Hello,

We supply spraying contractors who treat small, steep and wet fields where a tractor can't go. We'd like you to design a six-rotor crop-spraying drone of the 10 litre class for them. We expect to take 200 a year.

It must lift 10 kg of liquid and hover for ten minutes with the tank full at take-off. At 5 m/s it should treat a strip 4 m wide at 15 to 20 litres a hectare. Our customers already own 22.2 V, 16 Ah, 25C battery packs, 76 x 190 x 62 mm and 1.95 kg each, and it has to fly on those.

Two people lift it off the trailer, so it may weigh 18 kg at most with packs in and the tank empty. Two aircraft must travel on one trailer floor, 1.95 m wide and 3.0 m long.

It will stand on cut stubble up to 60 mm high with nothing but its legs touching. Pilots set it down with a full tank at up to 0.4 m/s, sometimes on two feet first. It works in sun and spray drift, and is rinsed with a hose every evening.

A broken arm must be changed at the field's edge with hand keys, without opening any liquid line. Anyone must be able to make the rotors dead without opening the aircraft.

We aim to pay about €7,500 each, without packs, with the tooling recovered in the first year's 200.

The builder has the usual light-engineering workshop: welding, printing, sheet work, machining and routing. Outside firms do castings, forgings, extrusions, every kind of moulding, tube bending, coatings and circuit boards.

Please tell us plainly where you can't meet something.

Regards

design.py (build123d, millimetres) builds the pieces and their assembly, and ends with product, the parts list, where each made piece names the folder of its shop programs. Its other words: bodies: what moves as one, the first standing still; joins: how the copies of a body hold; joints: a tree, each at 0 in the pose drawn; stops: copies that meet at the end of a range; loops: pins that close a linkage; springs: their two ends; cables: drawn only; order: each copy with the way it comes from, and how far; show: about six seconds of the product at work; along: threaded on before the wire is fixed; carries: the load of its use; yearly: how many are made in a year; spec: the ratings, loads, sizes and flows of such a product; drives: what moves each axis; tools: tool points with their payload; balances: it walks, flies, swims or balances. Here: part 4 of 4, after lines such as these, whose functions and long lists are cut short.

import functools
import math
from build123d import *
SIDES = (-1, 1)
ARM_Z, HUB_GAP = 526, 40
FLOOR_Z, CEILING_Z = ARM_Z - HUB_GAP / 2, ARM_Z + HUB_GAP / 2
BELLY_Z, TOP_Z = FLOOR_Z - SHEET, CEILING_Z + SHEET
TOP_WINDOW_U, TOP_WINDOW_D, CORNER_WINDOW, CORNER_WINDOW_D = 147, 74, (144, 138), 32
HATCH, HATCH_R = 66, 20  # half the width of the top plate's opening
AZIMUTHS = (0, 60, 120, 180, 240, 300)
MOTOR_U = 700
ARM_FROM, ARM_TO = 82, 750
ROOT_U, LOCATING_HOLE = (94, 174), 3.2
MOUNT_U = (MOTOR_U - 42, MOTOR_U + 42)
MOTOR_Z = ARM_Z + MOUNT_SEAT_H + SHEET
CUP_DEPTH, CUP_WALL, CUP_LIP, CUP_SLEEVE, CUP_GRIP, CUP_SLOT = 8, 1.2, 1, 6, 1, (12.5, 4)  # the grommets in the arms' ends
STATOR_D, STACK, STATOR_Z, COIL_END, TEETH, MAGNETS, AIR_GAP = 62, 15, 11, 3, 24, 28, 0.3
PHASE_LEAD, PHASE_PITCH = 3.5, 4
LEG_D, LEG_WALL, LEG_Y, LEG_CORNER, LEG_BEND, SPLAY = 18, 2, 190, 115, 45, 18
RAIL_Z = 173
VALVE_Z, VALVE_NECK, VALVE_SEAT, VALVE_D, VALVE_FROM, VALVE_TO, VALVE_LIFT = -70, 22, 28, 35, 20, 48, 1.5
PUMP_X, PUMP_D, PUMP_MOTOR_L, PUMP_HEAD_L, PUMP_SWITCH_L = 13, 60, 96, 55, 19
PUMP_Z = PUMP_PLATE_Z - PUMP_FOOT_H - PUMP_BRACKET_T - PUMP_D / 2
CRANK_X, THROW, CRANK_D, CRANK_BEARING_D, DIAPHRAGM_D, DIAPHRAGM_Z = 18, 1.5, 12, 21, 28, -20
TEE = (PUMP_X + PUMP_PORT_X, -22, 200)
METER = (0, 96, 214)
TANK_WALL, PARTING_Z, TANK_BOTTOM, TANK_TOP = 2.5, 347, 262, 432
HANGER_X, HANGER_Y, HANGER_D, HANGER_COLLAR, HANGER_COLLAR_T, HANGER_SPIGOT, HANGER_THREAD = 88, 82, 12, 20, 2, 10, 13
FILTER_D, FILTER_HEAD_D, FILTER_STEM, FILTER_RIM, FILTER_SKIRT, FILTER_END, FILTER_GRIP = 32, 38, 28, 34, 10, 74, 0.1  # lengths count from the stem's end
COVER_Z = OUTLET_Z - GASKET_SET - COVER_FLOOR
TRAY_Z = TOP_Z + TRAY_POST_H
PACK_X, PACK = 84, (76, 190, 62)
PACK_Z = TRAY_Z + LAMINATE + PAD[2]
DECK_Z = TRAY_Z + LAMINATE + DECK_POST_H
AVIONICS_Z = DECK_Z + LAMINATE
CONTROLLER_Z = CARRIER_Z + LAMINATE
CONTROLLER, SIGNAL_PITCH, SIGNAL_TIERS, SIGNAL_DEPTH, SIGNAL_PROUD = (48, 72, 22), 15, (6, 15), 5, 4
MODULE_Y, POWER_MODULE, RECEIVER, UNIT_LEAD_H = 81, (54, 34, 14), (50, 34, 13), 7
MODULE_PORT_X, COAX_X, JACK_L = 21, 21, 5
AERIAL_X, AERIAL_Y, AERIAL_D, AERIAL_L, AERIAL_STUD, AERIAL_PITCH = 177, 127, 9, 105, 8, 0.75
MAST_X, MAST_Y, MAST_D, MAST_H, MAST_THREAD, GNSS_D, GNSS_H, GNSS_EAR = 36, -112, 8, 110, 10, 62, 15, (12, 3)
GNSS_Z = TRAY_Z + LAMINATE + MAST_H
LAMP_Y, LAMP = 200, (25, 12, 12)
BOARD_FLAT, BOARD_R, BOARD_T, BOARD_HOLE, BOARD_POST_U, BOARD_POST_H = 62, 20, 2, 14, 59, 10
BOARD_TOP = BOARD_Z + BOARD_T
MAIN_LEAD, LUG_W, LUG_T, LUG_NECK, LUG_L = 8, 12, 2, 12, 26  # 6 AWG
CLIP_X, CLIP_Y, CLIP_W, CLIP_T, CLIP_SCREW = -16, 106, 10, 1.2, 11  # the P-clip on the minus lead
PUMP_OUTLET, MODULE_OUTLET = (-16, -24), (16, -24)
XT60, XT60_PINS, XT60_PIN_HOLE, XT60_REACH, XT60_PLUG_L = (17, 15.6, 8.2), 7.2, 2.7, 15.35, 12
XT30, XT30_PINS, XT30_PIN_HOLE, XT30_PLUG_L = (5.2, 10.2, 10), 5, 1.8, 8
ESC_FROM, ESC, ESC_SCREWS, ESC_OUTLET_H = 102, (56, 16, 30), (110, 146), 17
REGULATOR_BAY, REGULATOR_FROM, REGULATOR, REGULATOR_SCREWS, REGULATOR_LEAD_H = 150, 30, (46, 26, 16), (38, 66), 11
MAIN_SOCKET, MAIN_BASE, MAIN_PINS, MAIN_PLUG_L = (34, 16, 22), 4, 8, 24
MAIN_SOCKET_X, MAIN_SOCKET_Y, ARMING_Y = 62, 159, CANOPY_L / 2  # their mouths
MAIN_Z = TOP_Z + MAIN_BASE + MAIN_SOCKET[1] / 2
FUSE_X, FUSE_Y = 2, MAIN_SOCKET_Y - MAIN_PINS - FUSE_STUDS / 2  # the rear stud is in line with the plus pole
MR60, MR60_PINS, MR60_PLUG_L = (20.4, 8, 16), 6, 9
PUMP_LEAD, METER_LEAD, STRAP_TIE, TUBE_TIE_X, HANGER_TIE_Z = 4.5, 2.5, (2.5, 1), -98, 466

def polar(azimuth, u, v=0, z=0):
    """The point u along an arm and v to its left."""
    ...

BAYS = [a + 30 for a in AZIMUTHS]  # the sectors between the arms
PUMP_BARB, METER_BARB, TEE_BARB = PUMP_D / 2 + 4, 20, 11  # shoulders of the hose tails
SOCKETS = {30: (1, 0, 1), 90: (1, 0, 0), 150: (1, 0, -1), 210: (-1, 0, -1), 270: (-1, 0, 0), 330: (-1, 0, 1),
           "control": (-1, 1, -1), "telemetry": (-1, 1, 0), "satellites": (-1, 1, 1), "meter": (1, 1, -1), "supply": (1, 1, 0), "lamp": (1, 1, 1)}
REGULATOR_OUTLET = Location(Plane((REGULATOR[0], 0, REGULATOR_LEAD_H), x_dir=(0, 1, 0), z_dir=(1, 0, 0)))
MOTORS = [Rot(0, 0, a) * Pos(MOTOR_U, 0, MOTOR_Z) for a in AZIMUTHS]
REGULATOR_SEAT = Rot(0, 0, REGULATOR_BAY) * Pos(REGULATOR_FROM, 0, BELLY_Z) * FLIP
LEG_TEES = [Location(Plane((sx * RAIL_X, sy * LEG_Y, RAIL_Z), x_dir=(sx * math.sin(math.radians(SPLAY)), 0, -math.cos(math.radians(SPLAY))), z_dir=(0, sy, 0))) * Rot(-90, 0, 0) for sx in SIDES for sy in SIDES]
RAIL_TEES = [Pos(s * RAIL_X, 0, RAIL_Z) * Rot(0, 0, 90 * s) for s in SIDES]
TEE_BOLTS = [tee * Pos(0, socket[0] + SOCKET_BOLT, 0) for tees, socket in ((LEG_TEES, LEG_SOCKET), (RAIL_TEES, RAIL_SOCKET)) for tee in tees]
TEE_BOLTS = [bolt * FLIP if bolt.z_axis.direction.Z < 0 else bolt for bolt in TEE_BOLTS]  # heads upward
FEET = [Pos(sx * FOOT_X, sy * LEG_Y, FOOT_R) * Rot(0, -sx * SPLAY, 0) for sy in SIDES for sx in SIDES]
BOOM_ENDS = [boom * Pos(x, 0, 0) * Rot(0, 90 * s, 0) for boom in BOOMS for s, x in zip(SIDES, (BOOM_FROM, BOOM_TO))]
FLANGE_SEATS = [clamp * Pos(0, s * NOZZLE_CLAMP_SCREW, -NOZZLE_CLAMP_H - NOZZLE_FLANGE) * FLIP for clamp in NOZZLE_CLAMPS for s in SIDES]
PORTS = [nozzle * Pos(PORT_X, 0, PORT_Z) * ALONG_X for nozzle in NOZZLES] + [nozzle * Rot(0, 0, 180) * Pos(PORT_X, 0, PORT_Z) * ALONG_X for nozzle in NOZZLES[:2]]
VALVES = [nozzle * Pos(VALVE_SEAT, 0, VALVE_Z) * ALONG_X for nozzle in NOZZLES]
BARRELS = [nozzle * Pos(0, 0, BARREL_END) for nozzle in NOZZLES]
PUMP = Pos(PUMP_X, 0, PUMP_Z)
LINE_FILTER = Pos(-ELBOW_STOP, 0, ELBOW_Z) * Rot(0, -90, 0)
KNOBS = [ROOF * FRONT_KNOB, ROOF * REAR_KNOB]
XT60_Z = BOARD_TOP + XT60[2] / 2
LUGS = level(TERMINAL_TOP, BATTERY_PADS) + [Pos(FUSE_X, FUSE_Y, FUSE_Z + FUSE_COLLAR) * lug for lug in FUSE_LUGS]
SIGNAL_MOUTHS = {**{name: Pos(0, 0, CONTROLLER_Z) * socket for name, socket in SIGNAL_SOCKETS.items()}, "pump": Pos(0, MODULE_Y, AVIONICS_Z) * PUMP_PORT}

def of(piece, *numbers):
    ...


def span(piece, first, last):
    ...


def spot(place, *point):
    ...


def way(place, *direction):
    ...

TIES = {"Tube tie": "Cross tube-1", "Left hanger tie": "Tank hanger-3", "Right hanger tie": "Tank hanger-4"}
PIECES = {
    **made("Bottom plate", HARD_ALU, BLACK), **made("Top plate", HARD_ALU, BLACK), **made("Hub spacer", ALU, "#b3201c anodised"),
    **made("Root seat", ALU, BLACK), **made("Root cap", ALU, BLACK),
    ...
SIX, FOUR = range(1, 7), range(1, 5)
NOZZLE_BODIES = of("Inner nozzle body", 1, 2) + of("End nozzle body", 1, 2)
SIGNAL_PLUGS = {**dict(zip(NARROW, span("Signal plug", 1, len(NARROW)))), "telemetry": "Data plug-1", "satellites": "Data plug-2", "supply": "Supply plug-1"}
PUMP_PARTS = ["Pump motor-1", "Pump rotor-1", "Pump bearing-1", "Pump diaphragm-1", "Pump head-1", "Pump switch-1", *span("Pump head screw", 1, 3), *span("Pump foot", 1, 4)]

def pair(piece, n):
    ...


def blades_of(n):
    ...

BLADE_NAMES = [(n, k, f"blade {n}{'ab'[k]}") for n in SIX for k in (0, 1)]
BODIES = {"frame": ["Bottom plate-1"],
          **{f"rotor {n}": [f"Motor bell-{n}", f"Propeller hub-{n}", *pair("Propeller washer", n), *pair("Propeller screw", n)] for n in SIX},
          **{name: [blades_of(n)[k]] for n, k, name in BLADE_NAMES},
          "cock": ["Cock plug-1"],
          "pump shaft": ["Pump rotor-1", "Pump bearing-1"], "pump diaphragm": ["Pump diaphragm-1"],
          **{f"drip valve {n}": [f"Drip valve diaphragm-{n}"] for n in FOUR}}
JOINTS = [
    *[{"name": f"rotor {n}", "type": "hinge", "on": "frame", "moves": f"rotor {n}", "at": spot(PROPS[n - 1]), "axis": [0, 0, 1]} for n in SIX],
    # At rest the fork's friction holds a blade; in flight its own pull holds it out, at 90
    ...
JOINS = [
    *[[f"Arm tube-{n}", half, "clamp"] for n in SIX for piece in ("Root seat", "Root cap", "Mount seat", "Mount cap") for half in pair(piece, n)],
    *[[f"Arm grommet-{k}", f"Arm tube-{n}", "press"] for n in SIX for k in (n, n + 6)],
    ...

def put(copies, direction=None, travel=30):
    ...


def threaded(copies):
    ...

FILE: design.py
ABOVE, BELOW, AHEAD, BEHIND = (0, 0, 1), (0, 0, -1), (0, -1, 0), (0, 1, 0)


def arm_steps(n):
    """An arm is finished on the bench: the motor's leads are drawn through both grommets, and then get their plug."""
    def four(piece):
        return span(piece, 4 * n - 3, 4 * n)

    return {"group": f"arm {n}", "steps": [
        put([f"Motor base-{n}", f"Motor stator-{n}", *pair("Motor bearing", n), f"Motor wave washer-{n}", f"Motor bell-{n}"]),
        put(f"Motor plate-{n}", BELOW), put(four("Motor washer"), BELOW), put(four("Motor screw"), BELOW),
        put(pair("Mount seat", n), BELOW), put(four("Motor plate screw"), ABOVE, 45),
        put(f"Arm tube-{n}", BELOW), put(pair("Mount cap", n), BELOW), put([f"Mount locating screw-{n}", *four("Mount screw")], BELOW, 40),
        put(f"Arm grommet-{n}", polar(AZIMUTHS[n - 1], -1)), put(f"Arm grommet-{n + 6}", polar(AZIMUTHS[n - 1], 1))]}


def nozzle_steps(n):
    fittings = [n, n + 4] if n < 3 else [n]
    return {"group": f"nozzle {n}", "steps": [
        put([NOZZLE_BODIES[n - 1], f"Drip valve cap-{n}", f"Drip valve diaphragm-{n}", f"Drip valve spring-{n}"]),
        put(pair("Nozzle seat", n), ABOVE),
        *[{"put": [f"Flange washer-{k}"], "path": [[0, 0, -5], [0, math.copysign(30, spot(FLANGE_SEATS[k - 1])[1]), 0]]} for k in range(4 * n - 3, 4 * n + 1)],
        put(span("Flange screw", 4 * n - 3, 4 * n), BELOW, 16),
        *[put([f"Nozzle fitting-{k}", f"Nozzle fitting collar-{k}"], way(PORTS[k - 1], 0, 0, 1)) for k in fittings],
        *[put(f"{piece}-{n}", BELOW, 45) for piece in ("Nozzle strainer", "Nozzle seal", "Spray tip", "Nozzle cap")]]}


def tee_steps(*numbers):
    return [put(f"{piece}-{n}", way(TEE_BOLTS[n - 1], 0, 0, side), 35) for n in numbers for piece, side in (("Tee screw", 1), ("Tee nut", -1))]


ORDER = [
    put("Bottom plate-1"), put("Grommet-1", ABOVE),
    put(span("Root seat", 1, 12), ABOVE), put(span("Seat screw", 1, 24), BELOW),
    put(span("Tank hanger", 1, 4), BELOW), put(span("Hanger screw", 1, 4), ABOVE),
    put(span("Board post", 1, 4), ABOVE), put(span("Board screw", 1, 4), BELOW),
    put(["Pump regulator-1", *of("Aerial", 1, 2)], BELOW), put(of("Controller screw", 13, 14) + of("Aerial nut", 1, 2), ABOVE),
    {"group": "board", "steps": [put("Distribution board-1"), put(span("Motor fuse", 1, 6), BELOW), put(span("Arm socket", 1, 6) + span("Auxiliary socket", 1, 2) + span("Board terminal", 1, 2), ABOVE)]},
    put("@board", ABOVE, 40), put(span("Board screw", 5, 8), ABOVE),
    *[put(f"Arm plug-{n}", polar(BAYS[n - 1], 1), 10) for n in SIX],
    put(span("Speed controller", 1, 6), ABOVE, 40), put(span("Controller screw", 1, 12), BELOW), put("Status lamp-1", ABOVE),
    *[arm_steps(n) for n in SIX], put([f"@arm {n}" for n in SIX], ABOVE, 50), put(span("Root locating screw", 1, 6), BELOW),
    put(span("Root cap", 1, 12), ABOVE), put(span("Root screw", 1, 24), ABOVE, 40), *[put(f"Motor plug-{n}", polar(BAYS[n - 1], 1), 12) for n in SIX],
    *[{"group": name.lower(), "steps": [put(f"{name}-1"), put(f"Clinch nut-{n}", way(KNOBS[n - 1], 0, 0, -1), 8), put(f"Canopy washer-{n}", way(KNOBS[n - 1], 0, 0, 1), 8)]}
      for n, name in enumerate(["Front bracket", "Rear bracket"], 1)],
    {"group": "top plate", "steps": [
        put("Top plate-1"), put("Hatch edging-1", ABOVE), put([*span("Tray post", 1, 10), "Fuse holder-1", "Lead clip-1"], ABOVE), put(span("Battery socket", 1, 3) + of("Battery lug", 3, 4), ABOVE),
        put(span("Tray screw", 1, 10) + span("Socket screw", 1, 8), BELOW), put("Clip screw-1", ABOVE),
        *[put(copies, ABOVE) for copies in ("Main fuse-1", of("Contact washer", 3, 4), of("Fuse nut", 1, 2), "Fuse cover-1")],
        put(["@front bracket", "@rear bracket"], ABOVE), put(span("Bracket screw", 1, 4), ABOVE, 15), put(span("Lock nut", 1, 5), BELOW)]},
    put(span("Hub spacer", 1, 8), ABOVE, 45), put("@top plate", ABOVE), put(span("Top plate screw", 1, 24), ABOVE), put(of("Auxiliary plug", 1, 2), ABOVE, 40),
    put(of("Battery lug", 1, 2), ABOVE), put(of("Contact washer", 1, 2), ABOVE), put(of("Terminal screw", 1, 2), ABOVE),
    put(span("Leg seat", 1, 4), BELOW), put(span("Spacer screw", 1, 8), ABOVE, 55),
    {"group": "tank", "steps": [put("Tank-1"), put("Filler neck-1", ABOVE), put("Outlet boss-1", BELOW), put("Breather grommet-1", ABOVE), put("Breather-1", ABOVE),
                                put("Outlet gasket-1", BELOW), put("Outlet cover-1", BELOW), put(["Elbow stud-1", "Elbow body-1", "Elbow collar-1", "Cock plug-1"], BELOW),
                                put(["Filter head-1", "Filter screen-1", "Filter cup-1"], (-1, 0, 0))]},
    put("@tank", BELOW, 60), put(span("Tank washer", 1, 4), BELOW, 130), put(span("Hanger screw", 5, 8), BELOW, 130),
    *[{"group": f"rail {n}", "steps": [put(f"Side rail-{n}"), put(f"Rail tee-{n}", way(RAIL_TEES[n - 1], 1, 0, 0), 210)]} for n in (1, 2)],
    *[{"group": f"foot {n}", "steps": [put(f"Foot-{n}"), put(f"Foot washer-{n}", way(FEET[n - 1], 0, 0, 1))]} for n in FOUR],
    *[{"group": f"hoop {n}", "steps": [
        put(f"Leg hoop-{n}"), *[put(f"Leg tee-{k}", way(LEG_TEES[k - 1], 1, 0, 0), 200) for k in (n, n + 2)], put(of("Rail screw", n, n + 2), (0, SIDES[n - 1], 0), 40),
        *[put(f"@foot {k}", way(FEET[k - 1], 0, 0, -1), 40) for k in (2 * n - 1, 2 * n)]]} for n in (1, 2)],
    {"group": "pump", "steps": [put("Pump plate-1"), put(of("Leg seat", 5, 6), ABOVE), put(span("Pump plate screw", 1, 4), BELOW),
                                put(PUMP_PARTS, BELOW), put(span("Pump screw", 1, 4), ABOVE)]},
    *[nozzle_steps(n) for n in FOUR],
    *[{"group": f"boom {n}", "steps": [
        put(f"Boom tube-{n}"), *[put(f"Boom plug-{k}", way(BOOM_ENDS[k - 1], 0, 0, 1)) for k in (2 * n - 1, 2 * n)],
        put([f"@nozzle {n}", f"@nozzle {n + 2}"], BELOW), put(pair("Nozzle clamp", n) + pair("Nozzle clamp", n + 2), ABOVE),
        put(span("Nozzle screw", 4 * n - 3, 4 * n) + span("Nozzle screw", 4 * n + 5, 4 * n + 8), ABOVE)]} for n in (1, 2)],

    {"group": "legs", "steps": [
        put("Cross tube-1"), *[put(f"@rail {n}", (s, 0, 0), 40) for n, s in enumerate(SIDES, 1)], *tee_steps(5, 6),
        *[put(f"@hoop {n}", (0, s, 0), 40) for n, s in enumerate(SIDES, 1)], *tee_steps(*FOUR),
        put("@pump", BELOW), put(of("Leg cap", 5, 6), ABOVE), put(span("Leg screw", 9, 12), ABOVE),
        put(of("Boom block", 1, 2), AHEAD), *[{"put": [f"@boom {n}"], "path": [[0, 20, 0], [s * 120, 0, 0]]} for n, s in enumerate(SIDES, 1)],
        put(of("Boom block cap", 1, 2), BEHIND), put(span("Block screw", 1, 4), BEHIND)]},
    put("@legs", BELOW, 310), put(span("Leg cap", 1, 4), BELOW), put(span("Leg screw", 1, 8), BELOW),
    threaded(["Tank hose-1", "Delivery hose-1", *of("Boom hose", 1, 2)]),
    {"put": ["Hose tee-1"], "path": [[0, 20, 0], [0, 0, 20], [0, 260, 0]]}, {"put": ["Flow meter-1"], "path": [[20, 0, 0], [0, 160, 0]]},
    threaded(["Suction hose-1", "Left hose-1", "Right hose-1"]),
    threaded(span("Main hose clip", 1, 6) + span("Branch hose clip", 1, 2)),  # each is slid on before its hose, and pinched now
    {"put": [f"{tie}-1" for tie in TIES], "in_place": "tied"}, put("Auxiliary plug-3", polar(REGULATOR_BAY, 1), 10),
    {"group": "cap", "steps": [put("Filler cap-1"), put("Cap gasket-1", BELOW, 35)]}, put("@cap", ABOVE, 35),
    {"group": "tray", "steps": [
        put("Battery tray-1"), put(of("Battery pad", 1, 2) + of("Mast", 1, 2), ABOVE), put(of("Mast screw", 1, 2), BELOW), put("Satellite receiver-1", ABOVE), put(of("Mast screw", 3, 4), ABOVE)]},
    put("@tray", ABOVE, 150), put(span("Tray screw", 11, 16) + span("Deck post", 1, 4), ABOVE),
    {"group": "deck", "steps": [
        put("Controller deck-1"), put(span("Damping ball", 1, 4), ABOVE), put("Controller carrier-1", ABOVE), put(["Flight controller-1", "Power module-1", "Receiver-1"], ABOVE)]},
    {"put": ["@deck"], "path": [[0, 0, 40], [0, 40, 0], [0, 0, 100]]}, put(span("Deck screw", 1, 4), ABOVE),
    *[put([plug for name, plug in SIGNAL_PLUGS.items() if way(SIGNAL_MOUTHS[name], 0, 0, s)[1] > 0], (0, s, 0), 8) for s in SIDES],
    put(of("Battery", 1, 2), ABOVE, 130), {"put": span("Battery strap", 1, 4), "in_place": "tied"}, *[put(f"Battery plug-{n}", (s, 0, 0), 12) for n, s in enumerate(SIDES, 1)],
    put("Canopy-1", ABOVE, 180), *[put(copy, way(KNOBS[n - 1], 0, 0, 1), 15) for n in (1, 2) for copy in (f"Canopy washer-{n + 2}", f"Canopy knob-{n}")],
    *[put([f"Propeller hub-{n}", *blades_of(n)], ABOVE) for n in SIX], put(span("Propeller washer", 1, 12), ABOVE), put(span("Propeller screw", 1, 12), ABOVE),
    put("Arming plug-1", BEHIND, 15),
]


def lead(d, finish, *points):
    """A cable on the frame, by its points and its direction at each."""
    return {"d": d, "finish": f"{finish} rubber", "through": [["frame", [round(v, 2) for v in at], [round(v, 3) for v in Vector(along).normalized()]] for at, along in points]}


def phase_lead(azimuth, k):
    """From the motor round into the arm's tip, along the arm, out at its root, and back beside the speed controller to the plug."""
    bay, high, across = azimuth + 30, ARM_Z + k * PHASE_PITCH, k * PHASE_PITCH
    out, back, outward = polar(azimuth, 1), polar(azimuth, -1), polar(bay, 1)
    lip, entry, pole = ARM_TO + CUP_LIP, MOTOR_Z + 3, FLOOR_Z + ESC_OUTLET_H + k * MR60_PINS
    bend, plug = (entry - ARM_Z) / 2, ESC_FROM + ESC[0] + MR60_PLUG_L
    return lead(PHASE_LEAD, "black", (polar(azimuth, MOTOR_U + STATOR_D / 2 + 5, across, entry), out), (polar(azimuth, lip, across, entry), out),
                (polar(azimuth, lip + bend, across, ARM_Z + bend), BELOW), *[(polar(azimuth, u, across, ARM_Z), back) for u in (lip, MOUNT_U[1] - 10)],
                (polar(azimuth, (ARM_FROM + ARM_TO) / 2, 0.7 * across, ARM_Z + 0.7 * across), back),
                *[(polar(azimuth, u, 0, high), back) for u in (ROOT_U[0], ARM_FROM - CUP_LIP)], (polar(bay, 63, -29, high), polar(bay, 0, 1)),
                (polar(bay, 77, -15, high), outward), (polar(bay, plug, -26, pole), outward), (polar(bay, plug + 13, -13, pole), polar(bay, 0, 1)), (polar(bay, plug, 0, pole), polar(bay, -1)))


def at_plug(name):
    """A lead's last point, on the back of that signal plug."""
    return spot(SIGNAL_MOUTHS[name], 0, 0, SIGNAL_PROUD), way(SIGNAL_MOUTHS[name], 0, 0, -1)


def to_controller(name):
    """Up through the deck's slot into that signal plug; the upper tier's leads rise behind the lower tier's."""
    (x, _, z), (end, tier, _) = at_plug(name)[0], SOCKETS[name]
    y = end * (CONTROLLER[1] / 2 + SIGNAL_PROUD + 8 * (tier + 1))
    return [((x, y, DECK_Z - 8), ABOVE), ((x, y, z - 8 - 4 * tier), ABOVE), at_plug(name)]


def across_deck(name):
    """From the unit that faces that signal plug."""
    end, _, column = SOCKETS[name]
    return [((column * SIGNAL_PITCH, end * (MODULE_Y - RECEIVER[1] / 2), AVIONICS_Z + UNIT_LEAD_H + 3), (0, -end, 0)), at_plug(name)]


def round_tank(side, d):
    """Up the tank's tail and through the tie on a rear hanger."""
    x = side * (HANGER_X - (HANGER_D + d) / 2)
    return [((x, 138, 335), ABOVE), ((x, 138, 415), ABOVE), ((x, 108, 445), AHEAD), ((x, HANGER_Y + 17, 445), AHEAD), *[((x, HANGER_Y, HANGER_TIE_Z + s * 4), ABOVE) for s in SIDES]]


def through_hub(x, y):
    """Up through the grommet and the hole in the board."""
    return [((x, y, z), ABOVE) for z in (BELLY_Z - 1, BOARD_TOP + 4)]


def from_regulator(across):
    """Out of the pump regulator's inner end and up through the hub."""
    x, y, _ = polar(REGULATOR_BAY, 1.5, across)
    return [(polar(REGULATOR_BAY, u, across, BELLY_Z - REGULATOR_LEAD_H - 1), polar(REGULATOR_BAY, -1)) for u in (REGULATOR_FROM, 13)] + through_hub(x, y)


def aerial_lead(side):
    """From the receiver down through deck and tray, under the tray, and down through a corner window."""
    x, low = side * COAX_X, TOP_Z + 6
    return lead(1.8, "black", ((x, RECEIVER[1] / 2 + JACK_L - MODULE_Y, AVIONICS_Z + UNIT_LEAD_H), BEHIND), ((x + side * 2, -51, DECK_Z), BELOW), ((x + side * 3, -50, TRAY_Z + 4), BELOW),
                ((x + side * 14, -36, low), (side, 1, 0)), ((side * (CORNER_WINDOW[0] - 12), CORNER_WINDOW[1] - 14, low), (side * 0.6, 1, 0)), ((side * CORNER_WINDOW[0], CORNER_WINDOW[1], CEILING_Z - 4), (side * 0.3, 0, -1)),
                ((side * (AERIAL_X - 12), AERIAL_Y + 4, ARM_Z + 2), (side, -0.35, -0.2)), ((side * AERIAL_X, AERIAL_Y, BELLY_Z + AERIAL_STUD), BELOW))


def pack_lead(side, pin):
    """From the pack's end outward and down, and back in to its plug. pin 1 is the outer lead."""
    x, high, y = side * (PACK_X + pin * MAIN_PINS), PACK_Z + PACK[2] - 14, MAIN_SOCKET_Y - pin * MAIN_PINS
    back = MAIN_SOCKET_X + MAIN_PLUG_L
    return lead(MAIN_LEAD, "red" if side * pin > 0 else "black", ((x, PACK[1] / 2 + 4, high), BEHIND), ((x + side * 18, y - 10, high - 4), (side * 0.75, 0.6, -0.35)),
                ((side * (back + 34 + 4 * pin), y, MAIN_Z + 27), BELOW), ((side * back, y, MAIN_Z), (-side, 0, 0)))


def at_lug(n, sense):
    """A lead's point in the mouth of that lug, running out of it (1) or into it (-1)."""
    return spot(LUGS[n - 1], 0, LUG_L, MAIN_LEAD / 2), way(LUGS[n - 1], 0, sense, 0)


def from_pack(side):
    """The back of a pack socket's front pole."""
    return (side * SOCKET_BACK, MAIN_SOCKET_Y - MAIN_PINS, MAIN_Z), (-side, 0, 0)


SOCKET_BACK, XT30_BACK = MAIN_SOCKET_X - MAIN_SOCKET[2], BOARD_TOP + XT30[2] + XT30_PLUG_L
TIED_Y, CLIP_Z = (LEG_D + PUMP_LEAD) / 2, TOP_Z + CLIP_T + MAIN_LEAD / 2
MODULE_FACE = MODULE_Y - POWER_MODULE[1] / 2

# Rails
#     The board's fuses F1 and F2 break 1.5 kA at 350 V; a short behind them draws 1.1 kA.
#     Each motor outlet has its own 60 A fuse under the board, which breaks 1.5 kA at 75 V.
#     The arming plug at the tail, outside the canopy, lies in the series link: pulling it cuts every drive.
#   0 to 12 V, 10 A, 15 A peak: the pump regulator, behind the board's 5 A fuse F2; the pump takes 5 A, and 10 A at its peak, which is 3.2 A at the fuse.
#   5 V 3 A: the power module, behind the board's own 2 A fuse F1, for flight controller, receiver, satellite receiver, flow meter and lamp.
# Each motor: three 14 AWG phase leads through the arm to a keyed plug on its own 60 A speed controller, which takes 12 AWG leads from an XT60 outlet and a signal lead from the flight controller.
# The pump: a plug on its regulator, whose PWM signal comes from the flight controller through the power module. With the flow meter it holds the dose:
#   four tips give 1.4 l/min at 1 bar, 2.4 at 3 and 3.1 at 5, which is 12 to 26 l/ha at 5 m/s over a 4 m swath.
# The motors have no brakes or encoders. Disarming by radio stops rotors and pump; a lost signal stops the pump and starts a landing.
# The helper's stop transmitter disarms on the ground; in flight it only starts a landing.
CABLES = [
    *[pack_lead(side, pin) for side in SIDES for pin in SIDES],
    *[lead(MAIN_LEAD, "blue", *[((s * x, MAIN_SOCKET_Y + MAIN_PINS, MAIN_Z), (-s, 0, 0)) for x in (SOCKET_BACK, MAIN_PINS + 3 * MAIN_LEAD)],
           ((s * MAIN_PINS, ARMING_Y - MAIN_SOCKET[2], MAIN_Z), BEHIND)) for s in SIDES],  # series link
    lead(MAIN_LEAD, "black", from_pack(-1), ((CLIP_X, CLIP_Y + 21, CLIP_Z + 1.5), (0, -1, -0.2)), *[((CLIP_X, CLIP_Y + s * CLIP_W / 2, CLIP_Z), AHEAD) for s in (1, -1)],
         ((CLIP_X - 2, HATCH + 6, TOP_Z + 7), (-0.1, -1, 0)), at_lug(1, -1)),
    lead(MAIN_LEAD, "red", from_pack(1), at_lug(4, -1)),
    lead(MAIN_LEAD, "red", at_lug(3, 1), ((FUSE_X + 5, HATCH + 8, TOP_Z + 8.5), (0.45, -1, -0.15)), at_lug(2, -1)),
    *[lead(4, finish, *[(polar(bay, u, s * XT60_PINS / 2, z), polar(bay, 1)) for u, z in ((BOARD_FLAT + XT60_PLUG_L, XT60_Z), (ESC_FROM, FLOOR_Z + 6))])
      for bay in BAYS for s, finish in zip(SIDES, ("black", "red"))],
    *[phase_lead(azimuth, k) for azimuth in AZIMUTHS for k in (-1, 0, 1)],
    *[lead(2, "white", (polar(bay, ESC_FROM, 0, FLOOR_Z + ESC[2] - 3), polar(bay, -1)), (polar(bay, 68, 0, FLOOR_Z + ESC[2]), polar(bay, -1, 0, 0.2)),
           (polar(bay, 48, 0, TOP_Z + 4), polar(bay, -0.7, 0, 1)), *to_controller(bay)) for bay in BAYS],
    lead(2, "white", *across_deck("control")), lead(3, "yellow", *across_deck("telemetry")), lead(3, "black", *across_deck("supply")),
    *[aerial_lead(side) for side in SIDES],
    lead(3, "black", ((SIGNAL_PITCH, MAST_Y + 22, GNSS_Z), BELOW), ((SIGNAL_PITCH, -62, CONTROLLER_Z + 38), (0, 0.3, -1)), at_plug("satellites")),
    lead(2, "black", ((-6, LAMP_Y - LAMP[1] / 2, FLOOR_Z + 6), AHEAD), ((-14, 160, FLOOR_Z + 20), AHEAD), ((-14, 90, FLOOR_Z + 24), AHEAD), ((-6, 40, TOP_Z + 2), (0.3, -0.1, 1)), *to_controller("lamp")),
    lead(METER_LEAD, "grey", ((METER[0], METER[1] + 7, METER[2] + 15), BEHIND), ((36, 136, 268), (0.7, 0.15, 1)), *round_tank(1, METER_LEAD),
         ((70, 71, HANGER_TIE_Z + 19), (-1, -1, 0)), ((14, 9, HANGER_TIE_Z + 21), (-1, -1, 0)), *through_hub(2.8, -1.6), ((-4, 26, TOP_Z + 10), (-0.2, 1, 1)), *to_controller("meter")),
    lead(PUMP_LEAD, "black", *[((x, TIED_Y, PUMP_Z + 14), (-1, 0, 0)) for x in (PUMP_X - PUMP_MOTOR_L, TUBE_TIE_X - 4)], ((TUBE_TIE_X - 24, TIED_Y, RAIL_Z - 20), ABOVE),
         *[((TUBE_TIE_X + s * 4, TIED_Y, RAIL_Z), (1, 0, 0)) for s in SIDES], ((TUBE_TIE_X + 22, 32, RAIL_Z + 6), (0, 1, 0.4)), ((-78, METER[1] + 10, METER[2] - 16), (0, 1, 0.5)),
         *round_tank(-1, PUMP_LEAD), ((-82, HANGER_Y - 18, HANGER_TIE_Z + 24), (-0.15, -1, 0.25)),
         (spot(REGULATOR_SEAT * REGULATOR_OUTLET, 0, 0, XT30_PLUG_L), polar(REGULATOR_BAY, -1))),
    lead(3.5, "red", *from_regulator(2.6), ((-1, -3, XT30_BACK), ABOVE), ((PUMP_OUTLET[0] / 2, PUMP_OUTLET[1] / 2 - 1, XT30_BACK + 13), (*PUMP_OUTLET, 0)), ((*PUMP_OUTLET, XT30_BACK), BELOW)),  # 44.4 V to the regulator
    lead(2, "orange", *from_regulator(-2.6), ((-13, 24, TOP_Z + 6), (-0.3, 1, 0.6)), ((-MODULE_PORT_X, 51, DECK_Z - 8), ABOVE), ((-MODULE_PORT_X, 51, AVIONICS_Z - 2), ABOVE), at_plug("pump")),  # its signal
    lead(3.5, "red", ((*MODULE_OUTLET, XT30_BACK), ABOVE), ((18, 4, TRAY_Z - 6), BEHIND), ((MODULE_PORT_X, 51, DECK_Z - 4), ABOVE), ((MODULE_PORT_X, MODULE_FACE, AVIONICS_Z + UNIT_LEAD_H), BEHIND)),  # 44.4 V to the power module
]

SPRAYING = {f"drip valve {n}": VALVE_LIFT for n in FOUR}
BLADES_OUT = {name: 90 for _, _, name in BLADE_NAMES}


def spin(turns):
    return {f"rotor {n}": 360 * turns * (1 if n % 2 else -1) for n in SIX}


product = {
    "name": "Six-rotor crop spraying drone",
    "yearly": 200,
    "pieces": PIECES,
    "bodies": BODIES,
    "joins": JOINS,
    "joints": JOINTS,
    "stops": [*[{"joint": name, "at": at, "between": [blades_of(n)[k], f"Propeller hub-{n}"]} for n, k, name in BLADE_NAMES for at in (0, 180)],
              *[{"joint": f"drip valve {n}", "at": at, "between": [f"Drip valve diaphragm-{n}", other]} for n in FOUR for at, other in ((0, NOZZLE_BODIES[n - 1]), (VALVE_LIFT, f"Drip valve cap-{n}"))]],
    "loops": [{"type": "slot", "between": ["pump diaphragm", "pump shaft"], "at": spot(PUMP, CRANK_X, THROW, 0), "axis": [1, 0, 0], "along": [0, 1, 0]}],
    "springs": [{"copy": f"Drip valve spring-{n}", "from": [f"drip valve {n}", spot(VALVES[n - 1], 0, 0, 3)], "to": ["frame", spot(VALVES[n - 1], 0, 0, 16)]} for n in FOUR],
    "drives": [*[{"joint": f"rotor {n}", "by": [f"Motor stator-{n}", f"Motor bell-{n}"], "rated": 1.3, "peak": 2.5, "speed": 36000} for n in SIX],
               {"joint": "pump", "by": ["Pump motor-1", "Pump rotor-1"], "rated": 0.15, "peak": 0.3, "speed": 18000}],
    "tools": [{"on": "Tank-1", "at": [0, 0, PARTING_Z], "payload_kg": 10}],
    "balances": True,
    "cables": CABLES,
    "order": ORDER,
    "show": [{"move": BLADES_OUT, "seconds": 1.5}, {"move": spin(1), "seconds": 1.2},
             {"move": {**spin(2), "pump": 360, **SPRAYING}, "seconds": 0.6, "steady": True}, {"move": {**spin(8), "pump": 2520}, "seconds": 3, "steady": True}],
    "carries": [{"on": ["Tank-1"], "newtons": 100}, {"on": ["Battery tray-1"], "newtons": 40}],
    "spec": {
        "grams": 14400,
        "volts": 44.4, "watts": 2800, "run_hours": 0.17,
        "loads": [{"on": f"Motor plate-{n}", "newtons": 82, "way": [0, 0, 1], "at": spot(MOTORS[n - 1])} for n in (1, 2)],
        "flows": [{"of": "water", "bar": 0.03, "in": [0, 0, COVER_Z + 4], "out": spot(LINE_FILTER, 0, 0, FILTER_STEM), "open": {"cock": 0}, "shut": {"cock": 90}, "bore": 5},
                  {"of": "water", "bar": 0.03, "in": spot(LINE_FILTER, 0, 0, FILTER_END), "out": [TEE[0], PUMP_BARB + 8, PUMP_Z], "bore": 5},
                  *[{"of": "water", "bar": 3, "in": [TEE[0], -PUMP_BARB - 8, PUMP_Z], "out": spot(BARRELS[n - 1], 0, 0, -12),
                     "open": SPRAYING, "shut": {name: 0 for name in SPRAYING}, "bore": 1.2} for n in (1, 4)]],
    },
}
